We sell kits for small humanoid robots and need a joint actuator for them: a digital robot servo that takes position commands over a serial bus. The kit's frames, brackets, horns and leads already exist, and the servo must fit them.

1. Volume: 30,000 a year.
2. Output at 11.1 V: 1.37 N·m peak, held for 2 s; 0.45 N·m sustained; 429°/s unloaded. Input power 14.4 W at most.
3. Payload: 1.4 kg, carried continuously at 30 mm from the axis.
4. Travel: ±135° under position control, and endless rotation on command.
5. Free play at the horn: 2° at most.
6. Mass: 41.5 g without horn.
7. Body: within 46 × 24 mm in plan. The brackets fix 30.5 mm from mounting face to underside.
8. Frame: four 2 mm tapping screws, driven into the mounting face on a 36 × 16 mm pattern. The output axis lies on the centre line, 6.5 mm behind the front pair. The frames have a 14 mm opening round that axis.
9. Driven horn: 6 mm spline with 23 serrations and an M3 × 8 screw. The spline ends 4.5 mm above the mounting face.
10. Free horn: 20 mm across with a 6 mm bore, turning in line with the output on an axle that stands 3.5 mm below the underside. It is held by a 2.6 × 6 mm tapping screw.
11. Supply and bus: 9 to 12 V. Two ZHR-3 plugs, either usable as input, so that servos can be chained.
12. A blocked joint must not burn the servo out.
13. Use: indoors, dry, 5 to 35 °C. Moving parts must be closed off from fingers.
14. Worn drive parts must be replaceable with a screwdriver, without soldering.
15. Factory cost: about US$25.

---

## What the torque asks of this body

A motor 16 mm across keeps the case to about 21 mm wide. A brushed one, 15 mm long, gives 6.3 mN·m at 1.3 A and 22,300 rpm at 11.1 V. With about 70% efficiency through the gears, 1.37 N·m needs a ratio near 311, while 429°/s allows 312 at most. I take 52/8 × 49/11 × 50/10 × 30/14 = 310.2:

- torque: 6.3 mN·m × 310.2 × 0.70 = 1.37 N·m
- speed: 22,300 / 310.2 × 6 = 431°/s

Neither has any reserve. The payload needs 1.4 × 9.81 × 0.03 = 0.41 N·m, inside the sustained rating.

## Folding four meshes over the motor

The front frame screws limit the output wheel. They stand √(6.5² + 8²) = 10.3 mm from its axis, and each needs a column of 2 mm radius. The wheel's tip radius of 7.75 mm clears the drafted columns by about 0.5 mm.

| Choice | Alternative | Why it loses |
|---|---|---|
| Four meshes | Three equal steps of 6.8:1 | A 15 mm output wheel needs a 2.2 mm pinion: module 0.22 with 10 teeth, under 183 N |
| Axes folded onto three lines | All axes in a row | Centres of 38 mm plus both ends make 56 mm; the limit is 46 |
| Second gear in line with the motor | Its pivot beside the motor pinion | Fits in about 23 mm of width, but a wider case is heavier |
| Moulded nylon case | Aluminium | 12 g becomes 12 × 2.70/1.36 = 24 g, and it costs more |
| Potentiometer | Magnetic encoder | Magnet and chip cost more; no target needs them |

The first and third gears turn separately on one middle pin, 11 mm behind the output. The second gear and the motor share a line 9 mm further back. The second wheel is a cup over a moulded hood, which carries its lower bush above the motor pinion. Wheels that pass over each other keep 0.3 mm apart.

## Where the teeth need steel

At stall, wheel force divided by face width and module gives:

| Mesh | Force | Width × module | Unit load |
|---|---|---|---|
| Motor to first | 4.7 N | 1 × 0.3 mm | 16 MPa |
| First to second | 20.4 N | 1.3 × 0.3 mm | 52 MPa |
| Second to third | 93 N | 2.4 × 0.3 mm | 129 MPa |
| Third to output | 183 N | 3.2 × 0.5 mm | 114 MPa |

Brass and bronze bear the two fast meshes: tooth roots see about 3 × 52 = 160 MPa, and C360 yields near 310; wear is to be tested. The slow ones are hardened steel. Flank pressure in the last mesh is √(195 × 113,000 / (π × 3.2 × 0.816)) = 1,640 MPa. An aluminium output wheel would still see about 1,180 MPa and dent. It would save some 3 g.

Pinions are shifted by +0.4 and wheels by -0.4, which limits undercut and keeps standard centre distances. In the three compound gears, the pinion's turned-down teeth enter a toothed hole in the wheel, so torque passes by form. The motor pinion is pressed on its shaft.

Both meshes push the middle pin the same way: 183 + 93 = 276 N. Its bending stress is 110 N × 5.55 mm / (π × 2³/32) = 780 MPa, so it is a hardened needle roller. A thicker pin would not suit the first pinion, whose wall under the teeth is already only 0.39 mm. Bronze bushes spread the pin's load over the nylon: 170 N / (5 × 1.55 mm) = 22 MPa.

## An output captive between two bearings

The last mesh puts about 100 N on each bearing. I use 6 × 10 × 3 mm above and 5 × 9 × 3 mm below. The shaft slides into both with 0.01 mm of play, and its shoulders leave 0.15 mm of end play. The top case can therefore lift off without pulling on the balls. At the spline root, torsion is 1,370 × 2.6 / 63.8 = 56 MPa.

## Three mouldings and four shared screw holes

The middle case carries the motor, the sensor and the gear deck. The top case closes the gears; the bottom case carries the board and the free horn's axle. Each corner has one pilot hole. A 2 × 20 mm case screw enters 6.1 mm from below, leaving 9.4 mm for the frame's screw from above.

The bus sockets open into a trough 2 mm deep, where their leads can bend under the bracket.

The free horn's axle is 5.85 mm at its root, because a full 6 mm would jam in the kit's horns. The 0.15 mm of play exceeds the 0.09 mm by which mouldings may scatter. The horns' bores may have no chamfer, so the axle's 0.3 mm fillet lies in a groove in the underside, and the floor is thickened inside to stay 1.2 mm there. Even with the whole peak load of 1.37 / 0.03 = 46 N on its tip, the axle's bending stress is 46 N × 3.8 mm / 19.3 mm³ = 9 MPa; the resin bears about 100 MPa.

## Sensing, current and heat

An endless potentiometer reads the output directly through a springy coupling. There is no stop pin, because the output must turn endlessly; firmware limits position travel.

With the board's 15 mA, the driver's limit of 1.3 A means up to 14.6 W at 11.1 V. After 2 s of stall it falls back to 0.43 A. A thermistor reads the motor can through a gap pad. At 70 °C the controller warns the host in its replies. At the sustained torque, with the hot winding at 9.4 ohm, the motor's 13.5 g of metal then takes about 13.5 × 0.46 × 10 / 1.7 = 37 s to reach 80 °C. There the torque goes off and the bridge shorts the motor's leads. The payload can drive about 0.27 A through them, so it sinks at 0.27 × 9.4 / 11.1 × 431 = 99°/s, or some 52 mm/s, where a limp joint would drop it. Two motor leads and three sensor leads end in plugs under the board, with slack. None crosses a moving joint. The board's chips, thermistor and firmware aren't in the model yet.

## Materials and processes at 30,000 a year

| Pieces | Material | Process | What it asks of the shape |
|---|---|---|---|
| Three cases | PA6-GF30 | Injection moulding | 0.5° draft, mostly 1.2 mm walls |
| First wheel | Brass C260 | Blanked, broached, hobbed | Flat |
| Second wheel, motor pinion | Brass C360 | Turned, hobbed; the wheel's hole broached | Round blanks |
| First pinion | Phosphor bronze | Turned, hobbed | Bore reamed after pressing |
| Third wheel | 16MnCr5 | Blanked, broached, hobbed, hardened | Slide fit for bonding |
| Second and third pinions | 16MnCr5 | Turned, hobbed, hardened, ground | Plain journals or bore |
| Pivot and third bushes | Phosphor bronze | Turned | Lead-ins |
| Output shaft | Stainless 420 | Metal injection moulding, hobbed, hardened, ground | Cored wheel |
| Coupling | Acetal | Injection moulding | Open slot |
| Board | FR4 | Etched, reflowed | Cut out round the motor |
| Label | PET | Die cut | Flat |

Motor, bearings, needle roller, potentiometer, connectors, pad and screws are bought.

## Assembly and gear changes

1. Press bearings and bushes into the cases. Put the motor in from below and drive its screws from above.
2. Slide the first gear under the hood and drop the pin through it.
3. Add the second gear, output and third gear, then grease and fit the top case.
4. Push the potentiometer into the coupling, where it centres itself, and screw it tight.
5. Fit the board, pad, plugs and bottom case. Drive the four case screws.

For a gear change, both horns and the frame come off, the four screws come out and the top case lifts away.

## Check against the brief

| Target | Verdict |
|---|---|
| 1. Volume | Met by choice of processes: 30,000 / 250 = 120 a day, two hours a mould at a minute a shot |
| 2. Torque, speed, power | To be tested cold: 1.37 N·m and 431°/s calculated, on an assumed efficiency. Missed at 70 °C: 11.1/9.4 = 1.18 A gives 1.24 N·m, so the winding needs less resistance. Power missed: 14.6 W; a 1.28 A limit would meet 14.4 W but leave 1.35 N·m. Which target may yield? |
| 3. Payload | To be tested for heat: 0.41 of 0.45 N·m |
| 4. Travel | Met for endless rotation: no stop, endless sensor. For ±135° the sensor's data must show a track of over 270° |
| 5. Free play | To be tested: tooth thinning gives 0.5°, running play brings the total to about 0.9°, and wide moulded seats could make it 1.7° |
| 6. Mass | Missed: cases 12.1 + motor 13.6 + gears 10 + output 6.8 + electronics 2.4 + screws 2.4 = about 47 g |
| 7. Body | Met: 41 × 21 × 30.5 mm, within 46 × 24 mm in plan |
| 8, 9. Frame, driven horn | Met in size: pilots at 36 × 16 mm, axis 6.5 mm behind the front pair, M3, spline end 4.5 mm up, and the 12.5 mm collar round the output passes the frame's 14 mm opening; the serrations must be tried in the kit's horns |
| 10. Free horn | To be tested for lead clearance, which is tight; the horn itself fits, with 6 - 5.85 = 0.15 mm of play on the axle and the fillet sunk into the underside |
| 11. Supply, bus | Missed at stall: either plug can feed the servo, but 1.3 A exceeds the contacts' 1 A; at 9 V the winding passes 9/7.8 = 1.15 A, so peak torque falls to 1.2 N·m or less |
| 12. Blocked joint | To be tested: winding heat at 1.3 A for 2 s, then at 0.43 A |
| 13. Use | Met for closed-off gears in dry rooms, with a 0.2 mm gap round the output; warm-room duty to be tested |
| 14. Drive parts | Met for gears and motor; pressed bearings and bushes are changed with their case |
| 15. Cost | Not costed, which must be done before release; moulded cases, potentiometer, blanked wheels and brass fast gears serve it |

The weak spots that stay open:

- Steel in the output accounts for part of the excess mass. Even aluminium there would leave about 44 g, so a question to the buyer: can the kit take 47 g a joint?
- The bus contacts are rated 1 A, which a stall exceeds for 2 s. That rating also limits how many loaded servos share a chain. Three working at the sustained torque can draw 3 × 0.43 = 1.29 A and overheat the plugs, so the kit's instructions must allow no more than two on a chain: 2 × 0.43 = 0.86 A. Both blocked at once still pass 2 × 1.3 = 2.6 A for 2 s, and the plugs must be tested at that. No test lifts the rating, though: either a chain is capped at 1 A, which costs peak torque, or the kit takes a stronger plug. Which can you allow?
- The nearest bus contact is 10.3 mm from the axis, barely outside the free horn, and a corner of each socket lies under it. Plugs go in before that horn.
- Moulded seats may scatter by about 0.09 mm. A few servos may have a tight spot at run-in, and the fast meshes run rougher on wide seats. Tight seats take 2 × 0.09 × tan 20° = 0.066 mm of tooth play, but the wheels are thinned by only 0.04 to 0.06 mm: the moulds must be corrected or the teeth thinned more.
- At the sustained torque the hot winding gives off 0.43² × 9.4 = 1.7 W through a resin case, so the 80 °C limit may end long work in a warm room. A limp joint would then drop its load, hence the warning at 70 °C and the braked sinking; past the limit the joint still can't hold its load. From can to air there may be at most (80 - 35) / 1.7 = 26 K/W; if it measures more, the can needs a metal path out of the case.

I can't release the servo until the open points above are settled, the axle in the kit's horns, the heat warning to the host and the braked sinking are tested, and the chain limit stands in the kit's instructions. The extra mass waits only for your answer.

design.py (build123d, millimetres) builds the pieces and their assembly, and ends with product, the parts list, where each made piece names the folder of its shop programs. Its other words: bodies: what moves as one, the first standing still; joins: how the copies of a body hold; joints: a tree, each at 0 in the pose drawn; flexible: thin and springy; couples: gears, screws, belts and cables; cables: drawn only; order: each copy with the way it comes from, and how far; show: about six seconds of the product at work; stands: false if it is held, hung or bolted down; mounted: what a wall, door or bench holds; part_of: the larger machine; yearly: how many are made in a year; spec: the ratings, loads, sizes and flows of such a product; drives: what moves each axis; tools: tool points with their payload; tolerances: datums, sizes and fits that matter, by piece. Part 1 of 2:

FILE: design.py
"""Serial-bus robot servo: 1.37 N m, 430 deg/s, 310:1 through four metal spur meshes.

x runs along the case with the nose at -x. Heights (_Z) count from the underside of the case,
which stands IDLER_LEN above the floor.
"""
from math import acos, atan, cos, degrees, pi, radians, sin, tan

from build123d import *


# ---- Case, outside
LENGTH, WIDTH, HEIGHT = 41, 21, 30.5
CORNER_R = 1
LOWER_SEAM_Z, UPPER_SEAM_Z, LEDGE_Z = 5.5, 15, 28.5
SEAM_BREAK, LEDGE_R = 0.1, 0.3
DRAFT = 0.5
SLOPE_H, SLOPE_IN = 2, 0.5  # of the roof's long sides, and all round the foot
ROOF_W, NOSE_W = 19, 9
BOSS_PITCH_X, BOSS_PITCH_Y, BOSS_D = 36, 16, 4.5
PILOT_D = 1.6  # for 2 mm tapping screws
OUTPUT_X = -11.5
COLLAR_D, COLLAR_H, COLLAR_BORE = 12.5, 1, 6.4
MARK_COUNT, MARK_STEP, MARK_R, MARK_LEN, MARK_W, MARK_DEPTH = 5, 22.5, 10.5, 3, 0.5, 0.2
LABEL_X, RECESS_L, RECESS_W, RECESS_DEPTH = 9.2, 14.4, 16.4, 0.15
LABEL_T, LABEL_GAP, LABEL_R = 0.1, 0.1, 0.3
TOOL_LINE_Z, TOOL_LINE_STEP = 21, 0.05
IDLER_D, IDLER_LEN = 5.85, 3.5  # axle of the free horn, whose bore is 6
IDLER_GROOVE_D, IDLER_GROOVE_DEPTH = 6.8, 0.3  # sinks the axle's root fillet into the underside
IDLER_PILOT_D, IDLER_PILOT_DEPTH, IDLER_BOSS_D = 2.1, 6.5, 4.6  # for a 2.6 x 6 tapping screw
TROUGH_X, TROUGH_L, TROUGH_W = -2.5, 9, 18  # finger room round the bus plugs; their leads bend in it, under the link's bracket

# ---- Case, inside
WALL, THIN_WALL, RIB = 1.2, 0.8, 1
COLUMN_R, ROOM_R, ROOT_R = 2, 0.5, 0.3  # corner columns and inside corners
LIP_PLAY, LIP_H, LIP_INSET, SPIGOT_INSET = 0.1, 1, 2.1, 2.2  # lips at both seams
CRUSH_R, CRUSH_PITCH_X, CRUSH_PITCH_Y = 0.4, 24, 8  # tapered ribs that take up the lips' play
LEAD_IN, SMALL_LEAD_IN = 0.3, 0.15
DECK_Z = 17.7  # top of the gear deck
OUTPUT_ROOM_R = 8.15  # round the output wheel
HOOD_D, HOOD_ROOF_Z, HOOD_GAP = 6.8, 20, 0.3  # bridge over the motor pinion
WELL_GAP, WELL_OPEN, WELL_RIB_PITCH = 0.2, 9, 5
BOARD_RIB_LEN, NOSE_RIB_PITCH, SIDE_RIB_X = 1, 8, -7.5
SEAT_WALL, SEAT_PRESS, RING_RELIEF = 1, 0.05, 0.2  # seats of bearings and bushes
MOTOR_PILOT_PLAY, POT_PILOT_PLAY, PEG_PLAY, PEG_H = 0.04, 0.2, 0.1, 0.8
END_PLAY, FILM = 0.1, 0.05  # over each gear, and the grease under it

# ---- Bought parts
CASE_SCREW = dict(d=2, length=20, head_d=3, head_h=0.9, tip=1)
SENSOR_SCREW = dict(d=2, length=5, head_d=3.8, head_h=1.66, tip=1.6)
MOTOR_SCREW = dict(d=1.6, length=3, head_d=3.2, head_h=1.3, tip=0.2)  # ISO 7045
CASE_SCREW_HOLE, HEAD_SEAT_D, HEAD_SEAT_DEPTH = 2.2, 3.2, 1.1
MOTOR_D, MOTOR_LEN, MOTOR_CAP_LEN, MOTOR_CAP_FLAT = 16, 15, 3, 5.5
MOTOR_BOSS_D, MOTOR_BOSS_H, MOTOR_SHAFT_D, MOTOR_SHAFT_LEN = 4, 0.6, 1, 3.2
MOTOR_SCREW_PITCH, MOTOR_SCREW_HOLE, MOTOR_TAP_DEPTH = 11, 1.8, 2.6
MOTOR_KEY_D, MOTOR_KEY_R, MOTOR_KEY_DEPTH = 1.6, 5.5, 1.2  # locating hole in its face
ARMATURE_D, ARMATURE_GAP = 11, 3
MOTOR_LUG_PITCH, MOTOR_LUG_DROP, LUG_LEN, LUG_W, LUG_T = 4, 12.6, 1.8, 1, 0.3
UPPER_BEARING, LOWER_BEARING = (6, 10, 3), (5, 9, 3)  # MR106ZZ and MR95ZZ: bore, outside, width
RING_T, UNIT_GAP = 0.55, 0.05  # inside bought units
LOWER_BEARING_Z = 15.2
PIVOT_D, LONG_PIN_LEN = 2, 12.8  # the long pin is a needle roller, 0 to 0.005 under size; it carries 280 N at stall
POT_W, POT_H, POT_PILOT_D, POT_PILOT_H = 10, 3.5, 6.8, 0.7
POT_EAR_PITCH, POT_EAR_W, POT_EAR_T, POT_LUG_PITCH, POT_LUG_OUT, POT_GAP = 14, 4, 0.8, 1.5, 0.9, 0.2
POT_SHAFT_D, POT_SHAFT_LEN, POT_FLAT, POT_FLAT_LEN = 2, 3.4, 0.5, 2.6  # D shaft; the flat's distance from its axis
SOCKET_L, SOCKET_W, SOCKET_H, SOCKET_PITCH, SOCKET_WALL = 6, 3.5, 4.5, 1.5, 0.5  # JST B3B-ZR, takes a ZHR-3 plug
SOCKET_PIN_D, SOCKET_PIN_LEN, SOCKET_PIN_OFF, SOCKET_HOLE_D = 0.5, 2.7, 0.45, 0.7
SOCKET_X, SOCKET_Y, WINDOW_GAP, WINDOW_FLARE = -1.5, 6.25, 0.15, 10
ACH_PITCH, ACH_BACK, ACH_FRONT, ACH_H, ACH_MARGIN = 1.2, 2, 2.3, 1.4, 0.9  # JST ACH sockets of the inner leads
ACH_WALL, ACH_FLOOR, ACH_TAIL, ACH_GRIP = 0.7, 0.25, 0.5, 0.03  # and their ACHR plugs, which hold by friction
ACH_EAR_X, ACH_EAR_L, ACH_EAR_OUT, ACH_BLADE = 1.2, 0.8, 0.3, (0.9, 0.15, 0.8)
PAD_SIZE, PAD_SQUEEZE = (3, 3, 1.5), 0.3  # gap pad from the motor's can to the thermistor

# ---- Control board
BOARD_T, BOARD_PLAY, BOARD_GAP, BOARD_END_X, BOARD_MOTOR_GAP = 1, 0.1, 0.15, 2, 0.3
NOTCH_X, NOTCH_W = -16.4, 5  # lets the potentiometer's plug through
SENSOR_SOCKET, MOTOR_SOCKET = (-9.8, 0), (-12, -5.9)  # on its underside
POT_LEAD_D, MOTOR_LEAD_D, LOOP_R = 0.5, 0.65, 1.6  # AWG 32 and 28

# Thinning and PIVOT_PLAY add up to 0.8 degrees at the output.
MOTOR_PINION, FIRST_WHEEL = (0.3, 8, 0), (0.3, 52, 0.06)
FIRST_PINION, SECOND_WHEEL = (0.3, 11, 0), (0.3, 49, 0.05)
SECOND_PINION, THIRD_WHEEL = (0.3, 10, 0), (0.3, 50, 0.05)
THIRD_PINION, OUTPUT_WHEEL = (0.5, 14, 0), (0.5, 30, 0.04)
PRESSURE_ANGLE, SHIFT, ADDENDUM = 20, 0.4, 0.9  # pinions +SHIFT, wheels -SHIFT; short teeth keep a land of 0.4 modules
PIVOT_PLAY = 0.015  # greased, hardened steel in bronze
BUSH_D, BUSH_LEN, BUSH_PROUD = 5, 2, 0.15  # pivot bushes 2 x 5 x 2
SLEEVE_D, SLEEVE_PRESS, SLEEVE_BAND = 3, 0.01, 0.007  # the third gear's bush, in a ground bore; its band lies above the size
UNSIZED_BORE = 2  # of the first pinion and the third bush until they are pressed in; the bore is sized last, reamed to PIN_BORE
PINION_BORE = 0.985  # pressed on the motor's shaft
STUB_ADDENDUM, EDGE_BREAK = 0.1, 0.1  # stub teeth that key a pinion in its wheel
BRASS_PRESS = (0.03, 0.01)  # of a soft wheel on the stub's tips and flanks
BONDED_FIT = (-0.04, -0.02)  # the hardened wheel slides on without strain, and retaining compound fills its play
MOTOR_PINION_LEN = 2
WHEEL_GAP = 0.3  # between wheels that pass over each other: more than two gears can float
FIRST_WHEEL_W, SECOND_WHEEL_W, THIRD_WHEEL_W, OUTPUT_WHEEL_W = 1, 1.3, 2.4, 3.2
CUP_D, CUP_BORE = 8.8, 7.3
SHAFT_Z, SHANK_D, HUB_D, JOURNAL_PLAY = 15.5, 5.6, 6.4, 0.01  # the output slides into both bearings
RIM_BORE, WEB_T = 10.8, 1.4  # the output wheel is cored from below

# ---- Sensor coupling: a keyed head and two springy jaws
COUPLING_D, COUPLING_BORE, COUPLING_FLAT, COUPLING_PRESS, HEAD_LEN = 3.5, 1, 1.3, 0.04, 2
JAW_LEN, JAW_GRIP, JAW_ROOM_D = 5, 0.07, 3.75  # they squeeze with 4 N

SPLINE_TEETH, SPLINE_D, SPLINE_ROOT_D, SPLINE_LAND = 23, 5.95, 5.2, 0.15
SPLINE_Z, SPLINE_TOP_Z, SPLINE_CHAMFER = 31.3, 35, 0.35
HORN_THREAD_D, HORN_THREAD_PITCH, HORN_SINK_D = 3, 0.5, 3.5
HORN_THREAD_DEPTH, HORN_DRILL_DEPTH = 7.5, 9
DOT_R, DOT_D, DOT_DEPTH = 2.2, 0.45, 0.3


def tip_d(gear, shift):
    return gear[0] * (gear[1] + 2 * ADDENDUM + 2 * shift)


def root_d(gear, shift):
    return gear[0] * (gear[1] - 2.5 + 2 * shift)


def stub_d(pinion):
    return pinion[0] * (pinion[1] + 2 * SHIFT + 2 * STUB_ADDENDUM)


def centres(pinion, wheel):
    return pinion[0] * (pinion[1] + wheel[1]) / 2


def meshed(gear, angle, toward, mate):
    """The angle at which mate meshes with a gear that stands at angle, when it lies in the direction toward."""
    return (toward + 180 - 180 / mate[1] - (angle - toward) * gear[1] / mate[1]) % (360 / mate[1])


def polar(r, angle):
    return r * cos(angle), r * sin(angle)


# ---- Places that follow from the sizes
SLOPE_ANGLE = degrees(atan(SLOPE_IN / SLOPE_H))
MIDDLE_X = OUTPUT_X + centres(THIRD_PINION, OUTPUT_WHEEL)
SECOND_X = MIDDLE_X + centres(SECOND_PINION, THIRD_WHEEL)
MOTOR_X = MIDDLE_X + centres(MOTOR_PINION, FIRST_WHEEL)
THIRD_ANGLE = meshed(OUTPUT_WHEEL, 0, 0, THIRD_PINION)
SECOND_ANGLE = meshed(THIRD_WHEEL, THIRD_ANGLE, 0, SECOND_PINION)
FIRST_ANGLE = meshed(SECOND_WHEEL, SECOND_ANGLE, 180, FIRST_PINION)
MOTOR_ANGLE = meshed(FIRST_WHEEL, FIRST_ANGLE, 0, MOTOR_PINION)
MOTOR_Z, HOOD_BORE = DECK_Z - WALL, MOTOR_BOSS_D + MOTOR_PILOT_PLAY
MOTOR_PINION_Z = MOTOR_Z + MOTOR_SHAFT_LEN - MOTOR_PINION_LEN
FIRST_Z = MOTOR_Z + BUSH_LEN + FILM
SECOND_Z = FIRST_Z + FIRST_WHEEL_W + WHEEL_GAP
THIRD_Z = OUTPUT_WHEEL_Z = SECOND_Z + SECOND_WHEEL_W + WHEEL_GAP
GEAR_TOP_Z = OUTPUT_WHEEL_Z + OUTPUT_WHEEL_W + WHEEL_GAP + THIRD_WHEEL_W
HOOD_BUSH_Z, PIN_BUSH_Z = HOOD_ROOF_Z + THIN_WALL, GEAR_TOP_Z + END_PLAY
ARBOR_BUSH_Z = PIN_BUSH_Z + END_PLAY  # higher, so that the third wheel passes under it
SECOND_PINION_Z = HOOD_BUSH_Z + BUSH_LEN + FILM
CUP_H = GEAR_TOP_Z - THIRD_WHEEL_W - WHEEL_GAP - SECOND_Z
CUP_WEB = SECOND_Z + CUP_H - SECOND_PINION_Z
FIRST_PINION_LEN, THIRD_PINION_LEN = THIRD_Z - FILM - FIRST_Z, GEAR_TOP_Z - THIRD_Z
SECOND_PINION_LEN, ARBOR_LEN = ARBOR_BUSH_Z - END_PLAY - SECOND_PINION_Z, BUSH_LEN - END_PLAY
PIN_BORE, ARBOR_D = PIVOT_D + PIVOT_PLAY, PIVOT_D - PIVOT_PLAY
LOWER_BUSHES = [(MIDDLE_X, MOTOR_Z), (SECOND_X, HOOD_BUSH_Z)]
UPPER_BUSHES = [(MIDDLE_X, PIN_BUSH_Z), (SECOND_X, ARBOR_BUSH_Z)]
UPPER_BEARING_Z = HEIGHT + COLLAR_H - THIN_WALL - UPPER_BEARING[2]
SHAFT_LEN, COUPLING_Z = SPLINE_TOP_Z - SHAFT_Z, SHAFT_Z + END_PLAY
POT_SEAT_Z = LOWER_BEARING_Z - THIN_WALL
POT_Z = POT_SEAT_Z - POT_GAP - POT_H
BOARD_Z = LOWER_SEAM_Z + LIP_H
BOARD_TOP_Z = BOARD_Z + BOARD_T
TROUGH_DEPTH, PAD_X = BOARD_Z - SOCKET_H, MOTOR_X - MOTOR_D / 2 + PAD_SQUEEZE
CORNERS = [(sx * BOSS_PITCH_X / 2, sy * BOSS_PITCH_Y / 2) for sx in (-1, 1) for sy in (-1, 1)]
MOTOR_SCREWS = [(MOTOR_X, s * MOTOR_SCREW_PITCH / 2) for s in (-1, 1)]
SENSOR_SCREWS = [(OUTPUT_X, s * POT_EAR_PITCH / 2) for s in (-1, 1)]
SOCKETS = [(SOCKET_X, s * SOCKET_Y) for s in (-1, 1)]
SOCKET_PINS = [(x + k * SOCKET_PITCH, y + SOCKET_PIN_OFF) for x, y in SOCKETS for k in (-1, 0, 1)]
UP = (Align.CENTER, Align.CENTER, Align.MIN)
DOWN = (Align.CENTER, Align.CENTER, Align.MAX)


# ---- Sketches that several pieces share
def level(z):
    return Plane.XY.offset(z)


def room_outline(inset):
    """The inside of the case, inset from its outer walls and passing round the four corner columns."""
    with BuildSketch(mode=Mode.PRIVATE) as room:
        Rectangle(LENGTH - 2 * inset, WIDTH - 2 * inset)
        with Locations(*CORNERS):
            Circle(COLUMN_R + inset - WALL, mode=Mode.SUBTRACT)
        on_walls = [v for v in room.vertices() if min(LENGTH / 2 - abs(v.X), WIDTH / 2 - abs(v.Y)) < inset + 0.001]
        fillet(on_walls, ROOM_R)
    return room.sketch


def tooth_outline(gear, shift):
    """Involute teeth with round roots; one tooth points along +x."""
    module, teeth, thinning = gear
    alpha, pitch = radians(PRESSURE_ANGLE), 2 * pi / teeth
    base_r, tip_r, root_r = module * teeth / 2 * cos(alpha), tip_d(gear, shift) / 2, root_d(gear, shift) / 2
    foot_r = max(base_r, root_r + 0.25 * module)

    def half_angle(r):
        roll = acos(base_r / r)
        return (pi / 2 + 2 * shift * tan(alpha) - thinning / module) / teeth + tan(alpha) - alpha - tan(roll) + roll

    flank = [(r, half_angle(r)) for r in (foot_r, 0.55 * foot_r + 0.45 * tip_r, tip_r)]
    rising, falling = [polar(r, -h) for r, h in flank], [polar(r, h) for r, h in flank[::-1]]
    with BuildLine(mode=Mode.PRIVATE) as tooth:
        ThreePointArc(*rising)
        ThreePointArc(rising[-1], (tip_r, 0), falling[0])
        ThreePointArc(*falling)
        ThreePointArc(falling[-1], polar(root_r, pitch / 2), polar(foot_r, pitch - flank[0][1]))
    with BuildSketch(mode=Mode.PRIVATE) as outline:
        make_face([edge.rotate(Axis.Z, 360 * k / teeth) for k in range(teeth) for edge in tooth.edges()])
    return outline.sketch


def serration_outline():
    """The section of the spline; one tooth points along +x."""
    pitch, tip_r, root_r = 2 * pi / SPLINE_TEETH, SPLINE_D / 2, SPLINE_ROOT_D / 2
    tip, root = SPLINE_LAND / 2 / tip_r, pitch / 2 - SPLINE_LAND / 2 / root_r
    tooth = ((root_r, -root), (tip_r, -tip), (tip_r, tip), (root_r, root))
    with BuildSketch(mode=Mode.PRIVATE) as outline:
        Polygon(*[polar(r, k * pitch + a) for k in range(SPLINE_TEETH) for r, a in tooth], align=None)
    return outline.sketch


def stub_hole(pinion, press):
    """The toothed hole of a wheel, which fits the stub of its pinion."""
    (module, teeth, thinning), (on_tips, on_flanks) = pinion, press
    flanks = tooth_outline((module, teeth, thinning + on_flanks), SHIFT)
    with BuildSketch(mode=Mode.PRIVATE) as hole:
        add(flanks)
        Circle((stub_d(pinion) - on_tips) / 2, mode=Mode.INTERSECT)
    return hole.sketch


def mouth_d(pinion):
    """The countersink that leads a stub into its wheel."""
    return stub_d(pinion) + 2 * EDGE_BREAK


def d_outline(diameter, flat):
    """A circle with one flat, at that distance toward +x."""
    with BuildSketch(mode=Mode.PRIVATE) as outline:
        Circle(diameter / 2)
        with Locations((flat, 0)):
            Rectangle(diameter, diameter, align=(Align.MIN, Align.CENTER), mode=Mode.SUBTRACT)
    return outline.sketch


def half_section(points):
    """A closed (radius, height) outline, to be revolved about z."""
    with BuildSketch(Plane.XZ, mode=Mode.PRIVATE) as section:
        with BuildLine():
            Polyline(*points, close=True)
        make_face()
    return section.sketch


def drafted_pocket(face, depth):
    """The room above a level face, narrowing by the draft, with a radius round its ceiling."""
    with BuildPart(mode=Mode.PRIVATE) as pocket:
        extrude(face, amount=depth, dir=(0, 0, 1))
        draft([f for f in pocket.faces() if abs(f.normal_at().Z) < 0.5], level(face.center().Z), DRAFT)
        fillet(pocket.edges().group_by(Axis.Z)[-1], ROOT_R)
    return pocket.part


def countersunk(x, y, z, d, lead_in, way):
    """The lead-in cone of a hole of diameter d whose mouth at z opens up (way 1) or down (way -1)."""
    with Locations(Location((x, y, z), (0 if way < 0 else 180, 0, 0))):
        Cone(d / 2 + lead_in, d / 2, lead_in, align=UP, mode=Mode.SUBTRACT)


def bush_seat(x, z, mouth_z, way):
    """The seat of a pivot bush that stands at z; its mouth opens up (way 1) or down (way -1)."""
    with Locations((x, 0, z)):
        Cylinder((BUSH_D - SEAT_PRESS) / 2, BUSH_LEN, align=UP, mode=Mode.SUBTRACT)
    countersunk(x, 0, mouth_z, BUSH_D - SEAT_PRESS, LEAD_IN, way)


def crush_ribs(z, height):
    """Two ribs on each side of a lip that starts at z. They touch the mating wall at their feet, and give way if it is tight."""
    x, y = (size / 2 - WALL - CRUSH_R for size in (LENGTH, WIDTH))
    for pitch in ((CRUSH_PITCH_X, 2 * y), (2 * x, CRUSH_PITCH_Y)):
        with Locations((0, 0, z)), GridLocations(*pitch, 2, 2):
            Cone(CRUSH_R, CRUSH_R - LIP_PLAY / 2, height, align=UP)


# ---- Cases
def make_top_case():
    room = room_outline(WALL)
    boss_x, boss_y = BOSS_PITCH_X / 2, BOSS_PITCH_Y / 2
    lean = tan(radians(DRAFT))
    seat_d = UPPER_BEARING[1] - SEAT_PRESS
    with BuildPart() as case:
        # walls up to the ledge
        with BuildSketch(level(UPPER_SEAM_Z)):
            RectangleRounded(LENGTH, WIDTH, CORNER_R)
        extrude(amount=LEDGE_Z - UPPER_SEAM_Z, taper=DRAFT)
        fillet(case.edges().group_by(Axis.Z)[-1], LEDGE_R)
        # raised roof with sloping sides, its nose, the mounting bosses and the collar
        with BuildSketch(Plane.YZ):
            with Locations((0, LEDGE_Z)):
                Trapezoid(ROOF_W + 2 * SLOPE_IN, SLOPE_H, 90 - SLOPE_ANGLE, align=(Align.CENTER, Align.MIN))
        extrude(amount=boss_x, both=True)
        nose_x = -LENGTH / 2 + (LEDGE_Z - WALL - UPPER_SEAM_Z) * lean
        with BuildSketch(level(LEDGE_Z - WALL)):
            Polygon((nose_x, -NOSE_W / 2), (-boss_x, -boss_y), (OUTPUT_X, 0), (-boss_x, boss_y), (nose_x, NOSE_W / 2), align=None)
        extrude(amount=HEIGHT - LEDGE_Z + WALL, taper=DRAFT)
        with Locations(*[(x, y, HEIGHT) for x, y in CORNERS]):
            Cylinder(BOSS_D / 2, HEIGHT - LEDGE_Z + LEDGE_R, align=DOWN)
        with Locations((OUTPUT_X, 0, HEIGHT)):
            Cylinder(COLLAR_D / 2, COLLAR_H, align=UP)
        chamfer(case.edges().group_by(Axis.Z)[0], SEAM_BREAK)
        # step of a mould insert across the rear wall
        with BuildSketch(Plane.XZ):
            step_x = LENGTH / 2 - (TOOL_LINE_Z - UPPER_SEAM_Z) * lean - TOOL_LINE_STEP
            Polygon((step_x, TOOL_LINE_Z), (LENGTH, TOOL_LINE_Z), (LENGTH, HEIGHT), (step_x - (HEIGHT - TOOL_LINE_Z) * lean, HEIGHT), align=None)
        extrude(amount=WIDTH, both=True, mode=Mode.SUBTRACT)
        # label recess and angle marks
        with BuildSketch(level(HEIGHT)):
            with Locations((LABEL_X, 0)):
                Rectangle(RECESS_L, RECESS_W)
        extrude(amount=-RECESS_DEPTH, mode=Mode.SUBTRACT)
        with BuildSketch(level(HEIGHT)):
            fan = MARK_STEP * (MARK_COUNT - 1)
            with Locations((OUTPUT_X, 0)), PolarLocations(MARK_R, MARK_COUNT, -fan / 2, fan, endpoint=True):
                SlotOverall(MARK_LEN, MARK_W)
        extrude(amount=-MARK_DEPTH, mode=Mode.SUBTRACT)
        # gear room, hollowed further at the nose for the output wheel and under the roof
        with BuildSketch(level(UPPER_SEAM_Z), mode=Mode.PRIVATE) as gear_room:
            add(room)
        add(drafted_pocket(gear_room.sketch.face(), LEDGE_Z - WALL - UPPER_SEAM_Z), mode=Mode.SUBTRACT)
        with BuildSketch(level(UPPER_SEAM_Z)):
            with Locations((OUTPUT_X, 0)):
                Circle(OUTPUT_ROOM_R)
        extrude(amount=OUTPUT_WHEEL_Z + OUTPUT_WHEEL_W + LEAD_IN - UPPER_SEAM_Z, taper=DRAFT, mode=Mode.SUBTRACT)
        with BuildSketch(level(LEDGE_Z - WALL), mode=Mode.PRIVATE) as attic:
            Rectangle(2 * (boss_x - WALL), ROOF_W - 2 * THIN_WALL)
            with Locations(*CORNERS):
                Circle(COLUMN_R + ROOM_R, mode=Mode.SUBTRACT)
            with Locations((OUTPUT_X, 0)):
                Rectangle(2 * (OUTPUT_ROOM_R - THIN_WALL), NOSE_W - RIB)
            fillet(attic.vertices(), ROOM_R)
        add(drafted_pocket(attic.sketch.face(), HEIGHT - LEDGE_Z), mode=Mode.SUBTRACT)
        # upper bearing seat, and the bosses of two pivot bushes with their ribs
        with Locations((OUTPUT_X, 0, UPPER_BEARING_Z)):
            Cylinder(UPPER_BEARING[1] / 2 + SEAT_WALL, HEIGHT - UPPER_BEARING_Z, align=UP)
        for x, z in UPPER_BUSHES:
            with Locations((x, 0, z)):
                Cylinder(BUSH_D / 2 + WALL, HEIGHT - WALL - z, align=UP)
        with BuildSketch(level(HEIGHT - WALL)):
            with Locations((MIDDLE_X, 0), (SECOND_X, 0)):
                Rectangle(THIN_WALL, ROOF_W - WALL)
            with Locations((OUTPUT_X, 0)):
                Rectangle(SECOND_X - OUTPUT_X, THIN_WALL, align=(Align.MIN, Align.CENTER))
        extrude(amount=-RIB)
        with Locations((OUTPUT_X, 0, UPPER_BEARING_Z - RIB)):
            Cylinder(seat_d / 2, UPPER_BEARING[2] + RIB, align=UP, mode=Mode.SUBTRACT)
            Cylinder(COLLAR_BORE / 2, HEIGHT, align=UP, mode=Mode.SUBTRACT)
        countersunk(OUTPUT_X, 0, UPPER_BEARING_Z, seat_d, LEAD_IN, -1)
        with Locations((OUTPUT_X, 0, UPPER_BEARING_Z + UPPER_BEARING[2])):  # clears the inner ring
            Cylinder(UPPER_BEARING[0] / 2 + RING_T + LEAD_IN, RING_RELIEF, align=UP, mode=Mode.SUBTRACT)
        for x, z in UPPER_BUSHES:
            bush_seat(x, z, z, -1)
        # one pilot hole a corner: the case screw enters from below, the frame's screw from above
        for x, y in CORNERS:
            with Locations((x, y, UPPER_SEAM_Z)):
                Cylinder(PILOT_D / 2, HEIGHT - UPPER_SEAM_Z, align=UP, mode=Mode.SUBTRACT)
            countersunk(x, y, UPPER_SEAM_Z, PILOT_D, LEAD_IN, -1)
    return case.part


def hood_opening():
    """The bore that centres the motor, and the first wheel's way to the pinion."""
    with BuildSketch(level(MOTOR_Z), mode=Mode.PRIVATE) as opening:
        with Locations((SECOND_X, 0)):
            Circle(HOOD_D / 2 + LIP_PLAY)
        with Locations((MIDDLE_X, 0)):
            Circle(tip_d(FIRST_WHEEL, -SHIFT) / 2 + HOOD_GAP, mode=Mode.INTERSECT)
        with Locations((MOTOR_X, 0)):
            Circle(HOOD_BORE / 2)
    return opening.sketch


def make_middle_case():
    room, upper_room, spigot = room_outline(WALL), room_outline(SPIGOT_INSET), room_outline(WALL + LIP_PLAY)
    well_r, seat_d = MOTOR_D / 2 + WELL_GAP, LOWER_BEARING[1] - SEAT_PRESS
    seat_top_z, hood_top_z = LOWER_BEARING_Z + LOWER_BEARING[2], HOOD_BUSH_Z + BUSH_LEN - BUSH_PROUD
    opening, rib_z, pin_boss_z = hood_opening(), BOARD_TOP_Z + BOARD_PLAY, MOTOR_Z + BUSH_LEN - BUSH_PROUD
    # what stands in the room above the board: the motor's well, and ribs that hold the board down
    with BuildSketch() as walls:
        with Locations((MOTOR_X, 0)):
            Circle(well_r + RIB)
            Rectangle(WELL_OPEN + 2 * RIB, WIDTH)
            Rectangle(LENGTH, WIDTH, align=(Align.MIN, Align.CENTER), mode=Mode.SUBTRACT)
            Rectangle(WELL_OPEN, WIDTH, mode=Mode.SUBTRACT)
            with GridLocations(0, WELL_RIB_PITCH, 1, 2):
                Rectangle(LENGTH / 2, RIB, align=(Align.MIN, Align.CENTER))
            Circle(well_r, mode=Mode.SUBTRACT)
        with Locations((-LENGTH / 2, 0)), GridLocations(0, NOSE_RIB_PITCH, 1, 2):
            Rectangle(2 * (WALL + BOARD_RIB_LEN), RIB)
        with Locations((SIDE_RIB_X, 0)), GridLocations(0, WIDTH, 1, 2):
            Rectangle(RIB, 2 * (WALL + BOARD_RIB_LEN))
    with BuildPart() as case:
        # walls, and the gear deck on a spigot that locates the top case
        with BuildSketch(level(LOWER_SEAM_Z)):
            RectangleRounded(LENGTH, WIDTH, CORNER_R)
        extrude(amount=UPPER_SEAM_Z - LOWER_SEAM_Z, taper=DRAFT)
        chamfer(case.edges().group_by(Axis.Z)[0] + case.edges().group_by(Axis.Z)[-1], SEAM_BREAK)
        with BuildSketch(level(UPPER_SEAM_Z)):
            add(spigot)
        extrude(amount=DECK_Z - UPPER_SEAM_Z, taper=DRAFT)
        chamfer(case.edges().group_by(Axis.Z)[-1], LEAD_IN)
        crush_ribs(UPPER_SEAM_Z, DECK_Z - LEAD_IN - UPPER_SEAM_Z)
        # the room below the deck
        with BuildSketch(level(LOWER_SEAM_Z)):
            add(room)
        extrude(amount=rib_z - LOWER_SEAM_Z, mode=Mode.SUBTRACT)
        for outline, top_z in ((room, UPPER_SEAM_Z - WALL), (upper_room, MOTOR_Z)):
            with BuildSketch(level(rib_z), mode=Mode.PRIVATE) as chambers:
                add(outline)
                add(walls.sketch, mode=Mode.SUBTRACT)
            for chamber in chambers.sketch.faces():
                add(drafted_pocket(chamber, top_z - rib_z), mode=Mode.SUBTRACT)
        # a beam under the deck, with two blocks that flank the potentiometer and take its screws
        with Locations((OUTPUT_X, 0, POT_SEAT_Z)):
            Box(POT_EAR_W, WIDTH - 2 * WALL - RIB, MOTOR_Z - POT_SEAT_Z, align=UP)
        with BuildSketch(level(POT_SEAT_Z)):
            with Locations((OUTPUT_X, 0)):
                Rectangle(POT_EAR_W, WIDTH - WALL)
                Rectangle(POT_W, POT_W + 2 * POT_GAP, mode=Mode.SUBTRACT)
        extrude(amount=POT_Z + POT_EAR_T - POT_SEAT_Z, taper=DRAFT)
        for x, y in SENSOR_SCREWS:
            with Locations((x, y, POT_Z + POT_EAR_T)):
                Cylinder(PILOT_D / 2, SENSOR_SCREW["length"], align=UP, mode=Mode.SUBTRACT)
            countersunk(x, y, POT_Z + POT_EAR_T, PILOT_D, LEAD_IN, -1)
        # lower bearing seat; the hole in its floor guides the potentiometer
        with Locations((OUTPUT_X, 0, seat_top_z)):
            Cylinder(LOWER_BEARING[1] / 2 + SEAT_WALL, seat_top_z - POT_SEAT_Z, align=DOWN)
            Cylinder(seat_d / 2, LOWER_BEARING[2], align=DOWN, mode=Mode.SUBTRACT)
            Cylinder((POT_PILOT_D + POT_PILOT_PLAY) / 2, seat_top_z - POT_SEAT_Z, align=DOWN, mode=Mode.SUBTRACT)
        countersunk(OUTPUT_X, 0, seat_top_z, seat_d, LEAD_IN, 1)
        # hood over the motor pinion; it is open toward the first wheel, and the deck under its eave too
        with BuildSketch(level(DECK_Z)):
            with Locations((SECOND_X, 0)):
                Circle(HOOD_D / 2)
        extrude(amount=hood_top_z - DECK_Z, taper=DRAFT)
        extrude(opening, amount=HOOD_ROOF_Z - MOTOR_Z, mode=Mode.SUBTRACT)
        countersunk(MOTOR_X, 0, MOTOR_Z, HOOD_BORE, LEAD_IN, -1)
        bush_seat(SECOND_X, HOOD_BUSH_Z, hood_top_z, 1)
        # peg that clocks the motor
        with Locations((MOTOR_X + MOTOR_KEY_R, 0, MOTOR_Z)):
            Cone((MOTOR_KEY_D - PEG_PLAY) / 2 - SMALL_LEAD_IN, (MOTOR_KEY_D - PEG_PLAY) / 2, PEG_H, align=DOWN)
        # boss of the long pin's bush, and beside the motor a ledge on which bush and pin stand
        with Locations((MIDDLE_X, 0, MOTOR_Z)):
            Cylinder(BUSH_D / 2 + WALL, pin_boss_z - MOTOR_Z, align=UP)
        with BuildSketch(level(MOTOR_Z)):
            with Locations((MIDDLE_X, 0)):
                Circle(BUSH_D / 2 + WALL)
            with Locations((MOTOR_X, 0)):
                Circle(well_r + RIB / 2, mode=Mode.SUBTRACT)
        extrude(amount=-THIN_WALL)
        bush_seat(MIDDLE_X, MOTOR_Z, pin_boss_z, 1)
        # screw holes
        with Locations(*[(x, y, MOTOR_Z) for x, y in MOTOR_SCREWS]):
            Cylinder(MOTOR_SCREW_HOLE / 2, WALL, align=UP, mode=Mode.SUBTRACT)
        with Locations(*[(x, y, LOWER_SEAM_Z) for x, y in CORNERS]):
            Cylinder(CASE_SCREW_HOLE / 2, UPPER_SEAM_Z - LOWER_SEAM_Z, align=UP, mode=Mode.SUBTRACT)
    return case.part


def make_bottom_case():
    lip, room = room_outline(WALL + LIP_PLAY), room_outline(LIP_INSET)
    window_l, window_w = SOCKET_L + 2 * WINDOW_GAP, SOCKET_W + 2 * WINDOW_GAP
    with BuildPart() as case:
        # walls with a sloping foot, and the lip that locates the middle case and carries the board
        with BuildSketch(level(LOWER_SEAM_Z)):
            RectangleRounded(LENGTH, WIDTH, CORNER_R)
        extrude(amount=SLOPE_H - LOWER_SEAM_Z, taper=DRAFT)
        extrude(case.faces().sort_by(Axis.Z)[0], amount=SLOPE_H, taper=SLOPE_ANGLE)
        chamfer(case.edges().group_by(Axis.Z)[-1], SEAM_BREAK)
        with BuildSketch(level(LOWER_SEAM_Z)):
            add(lip)
        extrude(amount=LIP_H)
        chamfer(case.edges().group_by(Axis.Z)[-1], SMALL_LEAD_IN)
        crush_ribs(LOWER_SEAM_Z, LIP_H - SMALL_LEAD_IN)
        with BuildSketch(level(BOARD_Z)):
            add(room)
        extrude(amount=WALL - BOARD_Z, taper=DRAFT, mode=Mode.SUBTRACT)
        fillet(case.edges().filter_by_position(Axis.Z, WALL - 0.001, WALL + 0.001), ROOT_R)
        # idler axle in its groove, with a blind pilot hole that keeps the horn's screw off the board
        with Locations((OUTPUT_X, 0, 0)):
            Cylinder(IDLER_GROOVE_D / 2, IDLER_GROOVE_DEPTH, align=UP, mode=Mode.SUBTRACT)
        with BuildSketch(level(IDLER_GROOVE_DEPTH)):
            with Locations((OUTPUT_X, 0)):
                Circle(IDLER_D / 2)
        extrude(amount=-IDLER_LEN - IDLER_GROOVE_DEPTH, taper=DRAFT)
        chamfer(case.edges().group_by(Axis.Z)[0], LEAD_IN)
        fillet([e for e in case.edges().filter_by(GeomType.CIRCLE) if abs(e.radius - IDLER_D / 2) < 0.001 and e.is_closed], LEAD_IN)
        with Locations((OUTPUT_X, 0, WALL)):
            Cylinder(IDLER_BOSS_D / 2, IDLER_PILOT_DEPTH - IDLER_LEN + THIN_WALL - WALL, align=UP)
            Cylinder(IDLER_GROOVE_D / 2 + THIN_WALL, IDLER_GROOVE_DEPTH, align=UP)  # keeps the floor's thickness behind the groove
        with Locations((OUTPUT_X, 0, -IDLER_LEN)):
            Cylinder(IDLER_PILOT_D / 2, IDLER_PILOT_DEPTH, align=UP, mode=Mode.SUBTRACT)
        countersunk(OUTPUT_X, 0, -IDLER_LEN, IDLER_PILOT_D, LEAD_IN, -1)
        # trough across the underside, with a window for each bus socket; the windows flare inward, as a lead-in
        with BuildSketch(level(WALL)):
            with Locations((TROUGH_X, 0)):
                Rectangle(TROUGH_L + 2 * THIN_WALL, WIDTH - 2 * WALL)
        extrude(amount=TROUGH_DEPTH + RIB - WALL)
        with BuildSketch(mode=Mode.PRIVATE) as trough:
            with Locations((TROUGH_X, 0)):
                RectangleRounded(TROUGH_L, TROUGH_W, ROOM_R)
        extrude(trough.sketch, amount=TROUGH_DEPTH, taper=DRAFT, mode=Mode.SUBTRACT)
        underside = case.faces().filter_by(Plane.XY).filter_by_position(Axis.Z, -0.001, 0.001)[0]
        fillet(max(underside.inner_wires(), key=lambda wire: wire.length).edges(), LEAD_IN)
        with BuildSketch(level(TROUGH_DEPTH)):
            with Locations(*SOCKETS):
                Rectangle(window_l, window_w)
        extrude(amount=RIB, taper=-WINDOW_FLARE, mode=Mode.SUBTRACT)
        # room for the motor's rear bearing, and seats for the case screws
        with Locations((MOTOR_X, 0, THIN_WALL)):
            Cylinder(MOTOR_BOSS_D / 2 + ROOM_R, WALL, align=UP, mode=Mode.SUBTRACT)
        with Locations(*CORNERS):
            Cylinder(HEAD_SEAT_D / 2, HEAD_SEAT_DEPTH, align=UP, mode=Mode.SUBTRACT)
            Cylinder(CASE_SCREW_HOLE / 2, LOWER_SEAM_Z, align=UP, mode=Mode.SUBTRACT)
    return case.part


def make_label():
    with BuildPart() as label:
        with BuildSketch():
            RectangleRounded(RECESS_L - 2 * LABEL_GAP, RECESS_W - 2 * LABEL_GAP, LABEL_R)
        extrude(amount=LABEL_T)
    return label.part


# ---- Gears
def pinion_profile(pinion, length, stub_len):
    """The turned outside of a pinion as (radius, height), from its stub at z = 0 to its working end."""
    tip_r, stub_r, c = tip_d(pinion, SHIFT) / 2, stub_d(pinion) / 2, EDGE_BREAK
    lead_in = LEAD_IN if stub_len > FIRST_WHEEL_W else c  # a thin wheel needs all of its seat
    stub = [(stub_r - lead_in, 0), (stub_r, lead_in), (stub_r, stub_len), (tip_r, stub_len)] if stub_len else [(tip_r - c, 0), (tip_r, c)]
    return [*stub, (tip_r, length - c), (tip_r - c, length)]


def pinion_with_stub(pinion, length, stub_len, bore):
    blank = half_section([(0, 0), *pinion_profile(pinion, length, stub_len), (0, length)])
    teeth = tooth_outline(pinion, SHIFT)
    with BuildPart() as part:
        revolve(blank, Axis.Z)
        extrude(teeth, amount=length, mode=Mode.INTERSECT)
        Hole(bore / 2)
        countersunk(0, 0, 0, bore, EDGE_BREAK, -1)
        countersunk(0, 0, length, bore, EDGE_BREAK, 1)
    return part.part


def stub_lead_in(pinion, z):
    foot_d = root_d(pinion, SHIFT) - 2 * EDGE_BREAK
    countersunk(0, 0, z, foot_d, (mouth_d(pinion) - foot_d) / 2, 1)


def flat_wheel(wheel, width, pinion, press):
    teeth, hole = tooth_outline(wheel, -SHIFT), stub_hole(pinion, press)
    with BuildPart() as part:
        extrude(teeth, amount=width)
        extrude(hole, amount=width, mode=Mode.SUBTRACT)
        stub_lead_in(pinion, width)
    return part.part


def make_motor_pinion():
    return pinion_with_stub(MOTOR_PINION, MOTOR_PINION_LEN, 0, PINION_BORE)


def make_first_wheel():
    return flat_wheel(FIRST_WHEEL, FIRST_WHEEL_W, FIRST_PINION, BRASS_PRESS)


def make_first_pinion():
    """Its thin wall gives way in the wheel, so the bore is reamed to size after pressing."""
    return pinion_with_stub(FIRST_PINION, FIRST_PINION_LEN, FIRST_WHEEL_W, PIN_BORE)


def make_second_wheel():
    """A cup that stands over the hood, with the teeth on its rim."""
    teeth, hole = tooth_outline(SECOND_WHEEL, -SHIFT), stub_hole(SECOND_PINION, BRASS_PRESS)
    with BuildPart() as wheel:
        extrude(teeth, amount=SECOND_WHEEL_W)
        Cylinder(CUP_D / 2, CUP_H, align=UP)
        chamfer(wheel.edges().group_by(Axis.Z)[-1], LEAD_IN)
        Cylinder(CUP_BORE / 2, CUP_H - CUP_WEB, align=UP, mode=Mode.SUBTRACT)
        extrude(hole, amount=CUP_H, mode=Mode.SUBTRACT)
        stub_lead_in(SECOND_PINION, CUP_H)
    return wheel.part


def arbor_profile():
    """The turned outside of the second pinion: lower journal, stub, teeth and upper journal. z = 0 is the stub's end."""
    r, c, top_z = ARBOR_D / 2, LEAD_IN, SECOND_PINION_LEN + ARBOR_LEN
    return [(r - c, -ARBOR_LEN), (r, c - ARBOR_LEN), (r, 0), *pinion_profile(SECOND_PINION, SECOND_PINION_LEN, CUP_WEB),
            (r, SECOND_PINION_LEN), (r, top_z - c), (r - c, top_z)]


def make_second_pinion():
    """Cut on its own shaft, whose journals lie on either side of its teeth."""
    profile = arbor_profile()
    blank, teeth = half_section([(0, profile[0][1]), *profile, (0, profile[-1][1])]), tooth_outline(SECOND_PINION, SHIFT)
    with BuildPart() as pinion:
        revolve(blank, Axis.Z)
        extrude(teeth, amount=SECOND_PINION_LEN + ARBOR_LEN, both=True, mode=Mode.INTERSECT)
    return pinion.part


def make_third_wheel():
    return flat_wheel(THIRD_WHEEL, THIRD_WHEEL_W, THIRD_PINION, BONDED_FIT)


def make_third_pinion():
    return pinion_with_stub(THIRD_PINION, THIRD_PINION_LEN, THIRD_WHEEL_W, SLEEVE_D)


def plain_bush(bore, outside_d, length):
    """The end at z = 0 enters its seat first."""
    with BuildPart() as bush:
        Cylinder(outside_d / 2, length, align=UP)
        chamfer(bush.edges().group_by(Axis.Z)[0], SMALL_LEAD_IN)
        Hole(bore / 2)
        countersunk(0, 0, length, bore, SMALL_LEAD_IN, 1)
    return bush.part


def make_pivot_bush():
    """Spreads a pivot's load over the nylon: 22 MPa at stall in the most loaded seat, 7 at the rated torque."""
    return plain_bush(PIVOT_D, BUSH_D, BUSH_LEN)


def make_third_bush():
    """The bore is reamed to size after pressing."""
    return plain_bush(PIN_BORE, SLEEVE_D + SLEEVE_PRESS, THIRD_PINION_LEN)


def journal_profiles():
    """The output shaft's two journals as (radius, height), each from its free end to its shoulder."""
    lower_r, upper_r = (LOWER_BEARING[0] - JOURNAL_PLAY) / 2, (UPPER_BEARING[0] - JOURNAL_PLAY) / 2
    lower_z, upper_z = LOWER_BEARING_Z + LOWER_BEARING[2] + FILM - SHAFT_Z, UPPER_BEARING_Z - END_PLAY - SHAFT_Z
    return ([(lower_r - LEAD_IN, 0), (lower_r, LEAD_IN), (lower_r, lower_z), (SHANK_D / 2, lower_z)],
            [(upper_r, SPLINE_Z - SHAFT_Z), (upper_r, upper_z), (HUB_D / 2, upper_z)])


def make_output_shaft():
    """Wheel, journals and spline in one piece, captive between the inner rings. z = 0 is its lower end."""
    lower, upper = journal_profiles()
    wheel_z, spline_z, lean = OUTPUT_WHEEL_Z - SHAFT_Z, SPLINE_Z - SHAFT_Z, tan(radians(DRAFT))
    web_z, seat_z = wheel_z + OUTPUT_WHEEL_W - WEB_T, COUPLING_Z + JAW_LEN - SHAFT_Z
    run_out = upper[0][0] - SPLINE_ROOT_D / 2 + EDGE_BREAK
    turned = half_section([(0, 0), *lower, (SHANK_D / 2 + (web_z - lower[-1][1]) * lean, web_z), (HUB_D / 2, web_z), *upper[::-1],
                           (upper[0][0] - run_out, spline_z + run_out), (0, spline_z + run_out)])
    crown = half_section([(0, spline_z), (SPLINE_D, spline_z), (SPLINE_D / 2 + EDGE_BREAK, SHAFT_LEN - SPLINE_CHAMFER - EDGE_BREAK),
                          (SPLINE_D / 2 - SPLINE_CHAMFER, SHAFT_LEN), (0, SHAFT_LEN)])
    teeth, serrations = tooth_outline(OUTPUT_WHEEL, -SHIFT), serration_outline()
    seat = d_outline(COUPLING_D - COUPLING_PRESS, COUPLING_FLAT - COUPLING_PRESS / 2)
    with BuildPart() as shaft:
        # spline, chamfered at its end
        with BuildSketch(level(spline_z)):
            add(serrations)
        extrude(amount=SHAFT_LEN - spline_z)
        revolve(crown, Axis.Z, mode=Mode.INTERSECT)
        # wheel, cored from below, and the shaft, on whose upper journal the serrations run out
        with BuildSketch(level(wheel_z)):
            add(teeth)
        extrude(amount=OUTPUT_WHEEL_W)
        with BuildSketch(level(wheel_z), mode=Mode.PRIVATE) as hollow:
            Circle(RIM_BORE / 2)
        add(drafted_pocket(hollow.sketch.face(), web_z - wheel_z), mode=Mode.SUBTRACT)
        revolve(turned, Axis.Z)
        # M3 for the horn screw, and the index dot
        with Locations((0, 0, SHAFT_LEN)):
            CounterSinkHole(HORN_THREAD_D / 2, HORN_SINK_D / 2, HORN_THREAD_DEPTH, 90)
            Cylinder((HORN_THREAD_D - HORN_THREAD_PITCH) / 2, HORN_DRILL_DEPTH, align=DOWN, mode=Mode.SUBTRACT)
        with Locations((-DOT_R, 0, SHAFT_LEN)):
            Cylinder(DOT_D / 2, DOT_DEPTH, align=DOWN, mode=Mode.SUBTRACT)
        # room for the coupling's jaws, and the seat of its head, whose flat lies opposite the dot
        with BuildSketch():
            Circle(JAW_ROOM_D / 2)
        extrude(amount=seat_z, taper=DRAFT, mode=Mode.SUBTRACT)
        with BuildSketch(level(seat_z)):
            add(seat)
        extrude(amount=HEAD_LEN, mode=Mode.SUBTRACT)
    return shaft.part


def make_sensor_coupling():
    """One jaw presses on the flat of the potentiometer's shaft and one on its back, so it fits one way round, without play, and gives sideways."""
    head, grip_x = d_outline(COUPLING_D, COUPLING_FLAT), POT_FLAT - JAW_GRIP
    with BuildPart() as coupling:
        with BuildSketch(level(JAW_LEN)):
            Circle(COUPLING_D / 2)
        extrude(amount=-JAW_LEN, taper=DRAFT)
        with BuildSketch():
            Circle(POT_SHAFT_D / 2 - JAW_GRIP)
            Rectangle(2 * POT_FLAT + 2 * EDGE_BREAK, 2 * COUPLING_D)
            with Locations((grip_x, 0)):
                Rectangle(COUPLING_D, 2 * COUPLING_D, align=(Align.MIN, Align.CENTER), mode=Mode.SUBTRACT)
        extrude(amount=JAW_LEN - LEAD_IN, mode=Mode.SUBTRACT)
        countersunk(0, 0, 0, 2 * grip_x, POT_SHAFT_D / 2 - grip_x + SMALL_LEAD_IN, -1)
        with BuildSketch(level(JAW_LEN)):
            add(head)
        extrude(amount=HEAD_LEN)
        chamfer(coupling.edges().group_by(Axis.Z)[-1], LEAD_IN)
        with Locations((grip_x - COUPLING_BORE / 2 - FILM, 0)):
            Hole(COUPLING_BORE / 2)
    return coupling.part


# ---- Control board
def board_outline():
    room = room_outline(WALL + BOARD_GAP)
    with BuildSketch(mode=Mode.PRIVATE) as outline:
        add(room)
        with Locations((BOARD_END_X, 0)):
            Rectangle(LENGTH, WIDTH, align=(Align.MIN, Align.CENTER), mode=Mode.SUBTRACT)
        with Locations((MOTOR_X, 0)):
            Circle(MOTOR_D / 2 + BOARD_MOTOR_GAP, mode=Mode.SUBTRACT)
        with Locations((NOTCH_X, 0)):
            RectangleRounded(LENGTH, NOTCH_W, ROOM_R, align=(Align.MAX, Align.CENTER), mode=Mode.SUBTRACT)
    return outline.sketch


def make_control_board():
    outline = board_outline()
    with BuildPart() as board:
        extrude(outline, amount=BOARD_T)
        with Locations(*SOCKET_PINS):
            Hole(SOCKET_HOLE_D / 2)
    return board.part

# ---- Bought parts
def make_motor():
    """Can and brush cap; z = 0 is the mounting face. The shaft shows at the rear, where an anvil backs it while the pinion is pressed on flush."""
    with BuildPart() as motor:
        Cylinder(MOTOR_D / 2, MOTOR_LEN, align=DOWN)
        fillet(motor.edges().filter_by(GeomType.CIRCLE), ROOM_R)
        with Locations((0, 0, MOTOR_BOSS_H)):
            Cylinder(MOTOR_BOSS_D / 2, MOTOR_LEN + 2 * MOTOR_BOSS_H - EDGE_BREAK, align=DOWN)
        with Locations((-MOTOR_CAP_FLAT, 0, -MOTOR_LEN)):
            Box(MOTOR_D, MOTOR_D, MOTOR_CAP_LEN, align=(Align.MAX, Align.CENTER, Align.MIN), mode=Mode.SUBTRACT)
        with Locations((-MOTOR_CAP_FLAT, 0, -MOTOR_LUG_DROP)), GridLocations(0, MOTOR_LUG_PITCH, 1, 2):
            Box(LUG_LEN, LUG_W, LUG_T, align=(Align.MAX, Align.CENTER, Align.CENTER))
        Hole((MOTOR_SHAFT_D + UNIT_GAP) / 2)
        with Locations((MOTOR_KEY_R, 0, 0)):
            Cylinder(MOTOR_KEY_D / 2, MOTOR_KEY_DEPTH, align=DOWN, mode=Mode.SUBTRACT)
        with Locations((0, 0, -ARMATURE_GAP + UNIT_GAP)):
            Cylinder(ARMATURE_D / 2 + LEAD_IN, MOTOR_LEN - 2 * ARMATURE_GAP + 2 * UNIT_GAP, align=DOWN, mode=Mode.SUBTRACT)
        with GridLocations(0, MOTOR_SCREW_PITCH, 1, 2):
            Cylinder(MOTOR_SCREW["d"] / 2, MOTOR_TAP_DEPTH, align=DOWN, mode=Mode.SUBTRACT)
    return motor.part


def make_motor_rotor():
    with BuildPart() as rotor:
        with Locations((0, 0, MOTOR_SHAFT_LEN)):
            Cylinder(MOTOR_SHAFT_D / 2, MOTOR_SHAFT_LEN + MOTOR_LEN + MOTOR_BOSS_H - EDGE_BREAK, align=DOWN)
        chamfer(rotor.edges().filter_by(GeomType.CIRCLE), EDGE_BREAK)
        with Locations((0, 0, -ARMATURE_GAP)):
            Cylinder(ARMATURE_D / 2, MOTOR_LEN - 2 * ARMATURE_GAP, align=DOWN)
    return rotor.part


def make_potentiometer():
    """Body with two ears, a pilot and three lugs; z = 0 is its underside."""
    with BuildPart() as pot:
        with BuildSketch():
            RectangleRounded(POT_W, POT_W, CORNER_R)
        extrude(amount=POT_H)
        with BuildSketch():
            SlotCenterToCenter(POT_EAR_PITCH, POT_EAR_W, rotation=90)
            with GridLocations(0, POT_EAR_PITCH, 1, 2):
                Circle(CASE_SCREW_HOLE / 2, mode=Mode.SUBTRACT)
        extrude(amount=POT_EAR_T)
        Cylinder(POT_PILOT_D / 2, POT_H + POT_PILOT_H, align=UP)
        chamfer(pot.edges().group_by(Axis.Z)[-1], SMALL_LEAD_IN)
        with Locations((-POT_W / 2 - POT_LUG_OUT, 0, POT_EAR_T)), GridLocations(0, POT_LUG_PITCH, 1, 3):
            Box(POT_LUG_OUT, LUG_W, LUG_T, align=(Align.MIN, Align.CENTER, Align.MAX))
            Box(LUG_T, LUG_W, LUG_LEN, align=DOWN)
        with Locations((0, 0, POT_EAR_T)):
            Cylinder((POT_SHAFT_D + UNIT_GAP) / 2, POT_H, align=UP, mode=Mode.SUBTRACT)
    return pot.part


def make_potentiometer_shaft():
    top_z = POT_H + POT_SHAFT_LEN
    with BuildPart() as shaft:
        with Locations((0, 0, POT_EAR_T)):
            Cylinder(POT_SHAFT_D / 2, top_z - POT_EAR_T, align=UP)
        with Locations((POT_FLAT, 0, top_z)):
            Box(POT_SHAFT_D, POT_SHAFT_D, POT_FLAT_LEN, align=(Align.MIN, Align.CENTER, Align.MAX), mode=Mode.SUBTRACT)
        chamfer(shaft.edges().group_by(Axis.Z)[-1], LEAD_IN)
    return shaft.part


def make_bus_socket():
    """z = 0 is the board's underside; the mouth faces down, with two key slots in one wall."""
    with BuildPart() as socket:
        Box(SOCKET_L, SOCKET_W, SOCKET_H, align=DOWN)
        with Locations((0, 0, -RIB)):
            Box(SOCKET_L - 2 * SOCKET_WALL, SOCKET_W - 2 * SOCKET_WALL, SOCKET_H, align=DOWN, mode=Mode.SUBTRACT)
            with Locations((0, -SOCKET_W / 2, -RIB)), GridLocations(2 * SOCKET_PITCH, 0, 2, 1):
                Box(SOCKET_WALL, 2 * SOCKET_WALL, SOCKET_H, align=DOWN, mode=Mode.SUBTRACT)
        with Locations((0, SOCKET_PIN_OFF, SOCKET_PIN_LEN)), GridLocations(SOCKET_PITCH, 0, 3, 1):
            Cylinder(SOCKET_PIN_D / 2, SOCKET_PIN_LEN + SOCKET_H - RIB, align=DOWN)
    return socket.part


def ach_plug(ways, grip=ACH_GRIP):
    """z = 0 is the board's underside. It is pushed up into its socket, keyed by two ears; its leads leave toward +x."""
    width, back_x = ways * ACH_PITCH + 2 * (ACH_MARGIN - ACH_WALL) + grip, ACH_WALL - ACH_BACK
    with BuildPart(mode=Mode.PRIVATE) as plug:
        with BuildSketch(level(-ACH_H)):
            with Locations((back_x, 0)):
                Rectangle(ACH_FRONT + ACH_TAIL - back_x, width, align=(Align.MIN, Align.CENTER))
            with Locations((ACH_EAR_X, 0)):
                Rectangle(ACH_EAR_L, width + 2 * ACH_EAR_OUT)
        extrude(amount=ACH_H - ACH_FLOOR)
        with Locations((0, 0, -ACH_FLOOR)), GridLocations(0, ACH_PITCH, 1, ways):
            Box(*ACH_BLADE, align=DOWN, mode=Mode.SUBTRACT)
    return plug.part


def ach_socket(ways):
    plug = ach_plug(ways, grip=0)
    with BuildPart() as socket:
        with Locations((-ACH_BACK, 0, 0)):
            Box(ACH_BACK + ACH_FRONT, ways * ACH_PITCH + 2 * ACH_MARGIN, ACH_H, align=(Align.MIN, Align.CENTER, Align.MAX))
        add(plug, mode=Mode.SUBTRACT)
    return socket.part


def make_motor_socket():
    return ach_socket(2)


def make_motor_plug():
    return ach_plug(2)


def make_sensor_socket():
    return ach_socket(3)


def make_sensor_plug():
    return ach_plug(3)


def make_thermal_pad():
    with BuildPart() as pad:
        Box(*PAD_SIZE, align=(Align.MAX, Align.CENTER, Align.MAX))
    return pad.part


def bearing_ring(inside_d, outside_d, width):
    with BuildPart() as ring:
        Cylinder(outside_d / 2, width, align=UP)
        Hole(inside_d / 2)
        chamfer(ring.edges().filter_by(GeomType.CIRCLE), EDGE_BREAK)
    return ring.part


def inner_ring(bearing):
    return bearing_ring(bearing[0], bearing[0] + 2 * RING_T, bearing[2])


def outer_ring(bearing):
    """With its balls and shields."""
    return bearing_ring(bearing[0] + 2 * RING_T + UNIT_GAP, bearing[1], bearing[2])


def make_upper_inner_ring():
    return inner_ring(UPPER_BEARING)


def make_upper_outer_ring():
    return outer_ring(UPPER_BEARING)


def make_lower_inner_ring():
    return inner_ring(LOWER_BEARING)


def make_lower_outer_ring():
    return outer_ring(LOWER_BEARING)


def make_long_pin():
    with BuildPart() as pin:
        Cylinder(PIVOT_D / 2, LONG_PIN_LEN, align=UP)
        chamfer(pin.edges().filter_by(GeomType.CIRCLE), SMALL_LEAD_IN)
    return pin.part


def pan_screw(d, length, head_d, head_h, tip):
    """Pan head with a cross recess; z = 0 is the face that bears."""
    with BuildPart() as screw:
        Cylinder(head_d / 2, head_h, align=UP)
        fillet(screw.edges().group_by(Axis.Z)[-1], head_h / 2)
        Cylinder(d / 2, length - tip, align=DOWN)
        with Locations((0, 0, -length)):
            Cone(d / 2 - tip / 2, d / 2, tip, align=UP)
        with BuildSketch(level(head_h)):
            Rectangle(head_d / 2, d / 5)
            Rectangle(d / 5, head_d / 2)
        extrude(amount=-0.6 * head_h, mode=Mode.SUBTRACT)
    return screw.part


def make_case_screw():
    return pan_screw(**CASE_SCREW)


def make_sensor_screw():
    return pan_screw(**SENSOR_SCREW)


def make_motor_screw():
    return pan_screw(**MOTOR_SCREW)


def point(x, y, z):
    """A point of the case, in the product's frame."""
    return [x, y, z + IDLER_LEN]


def at(x, y, z, angle=0, flipped=False):
    return Location(point(x, y, z), (0, 0, angle)) * Rotation(180 if flipped else 0, 0, 0)


if __name__ == "__main__":
    case_screw, sensor_screw, motor_screw, bus_socket = make_case_screw(), make_sensor_screw(), make_motor_screw(), make_bus_socket()
    pivot_bush = make_pivot_bush()
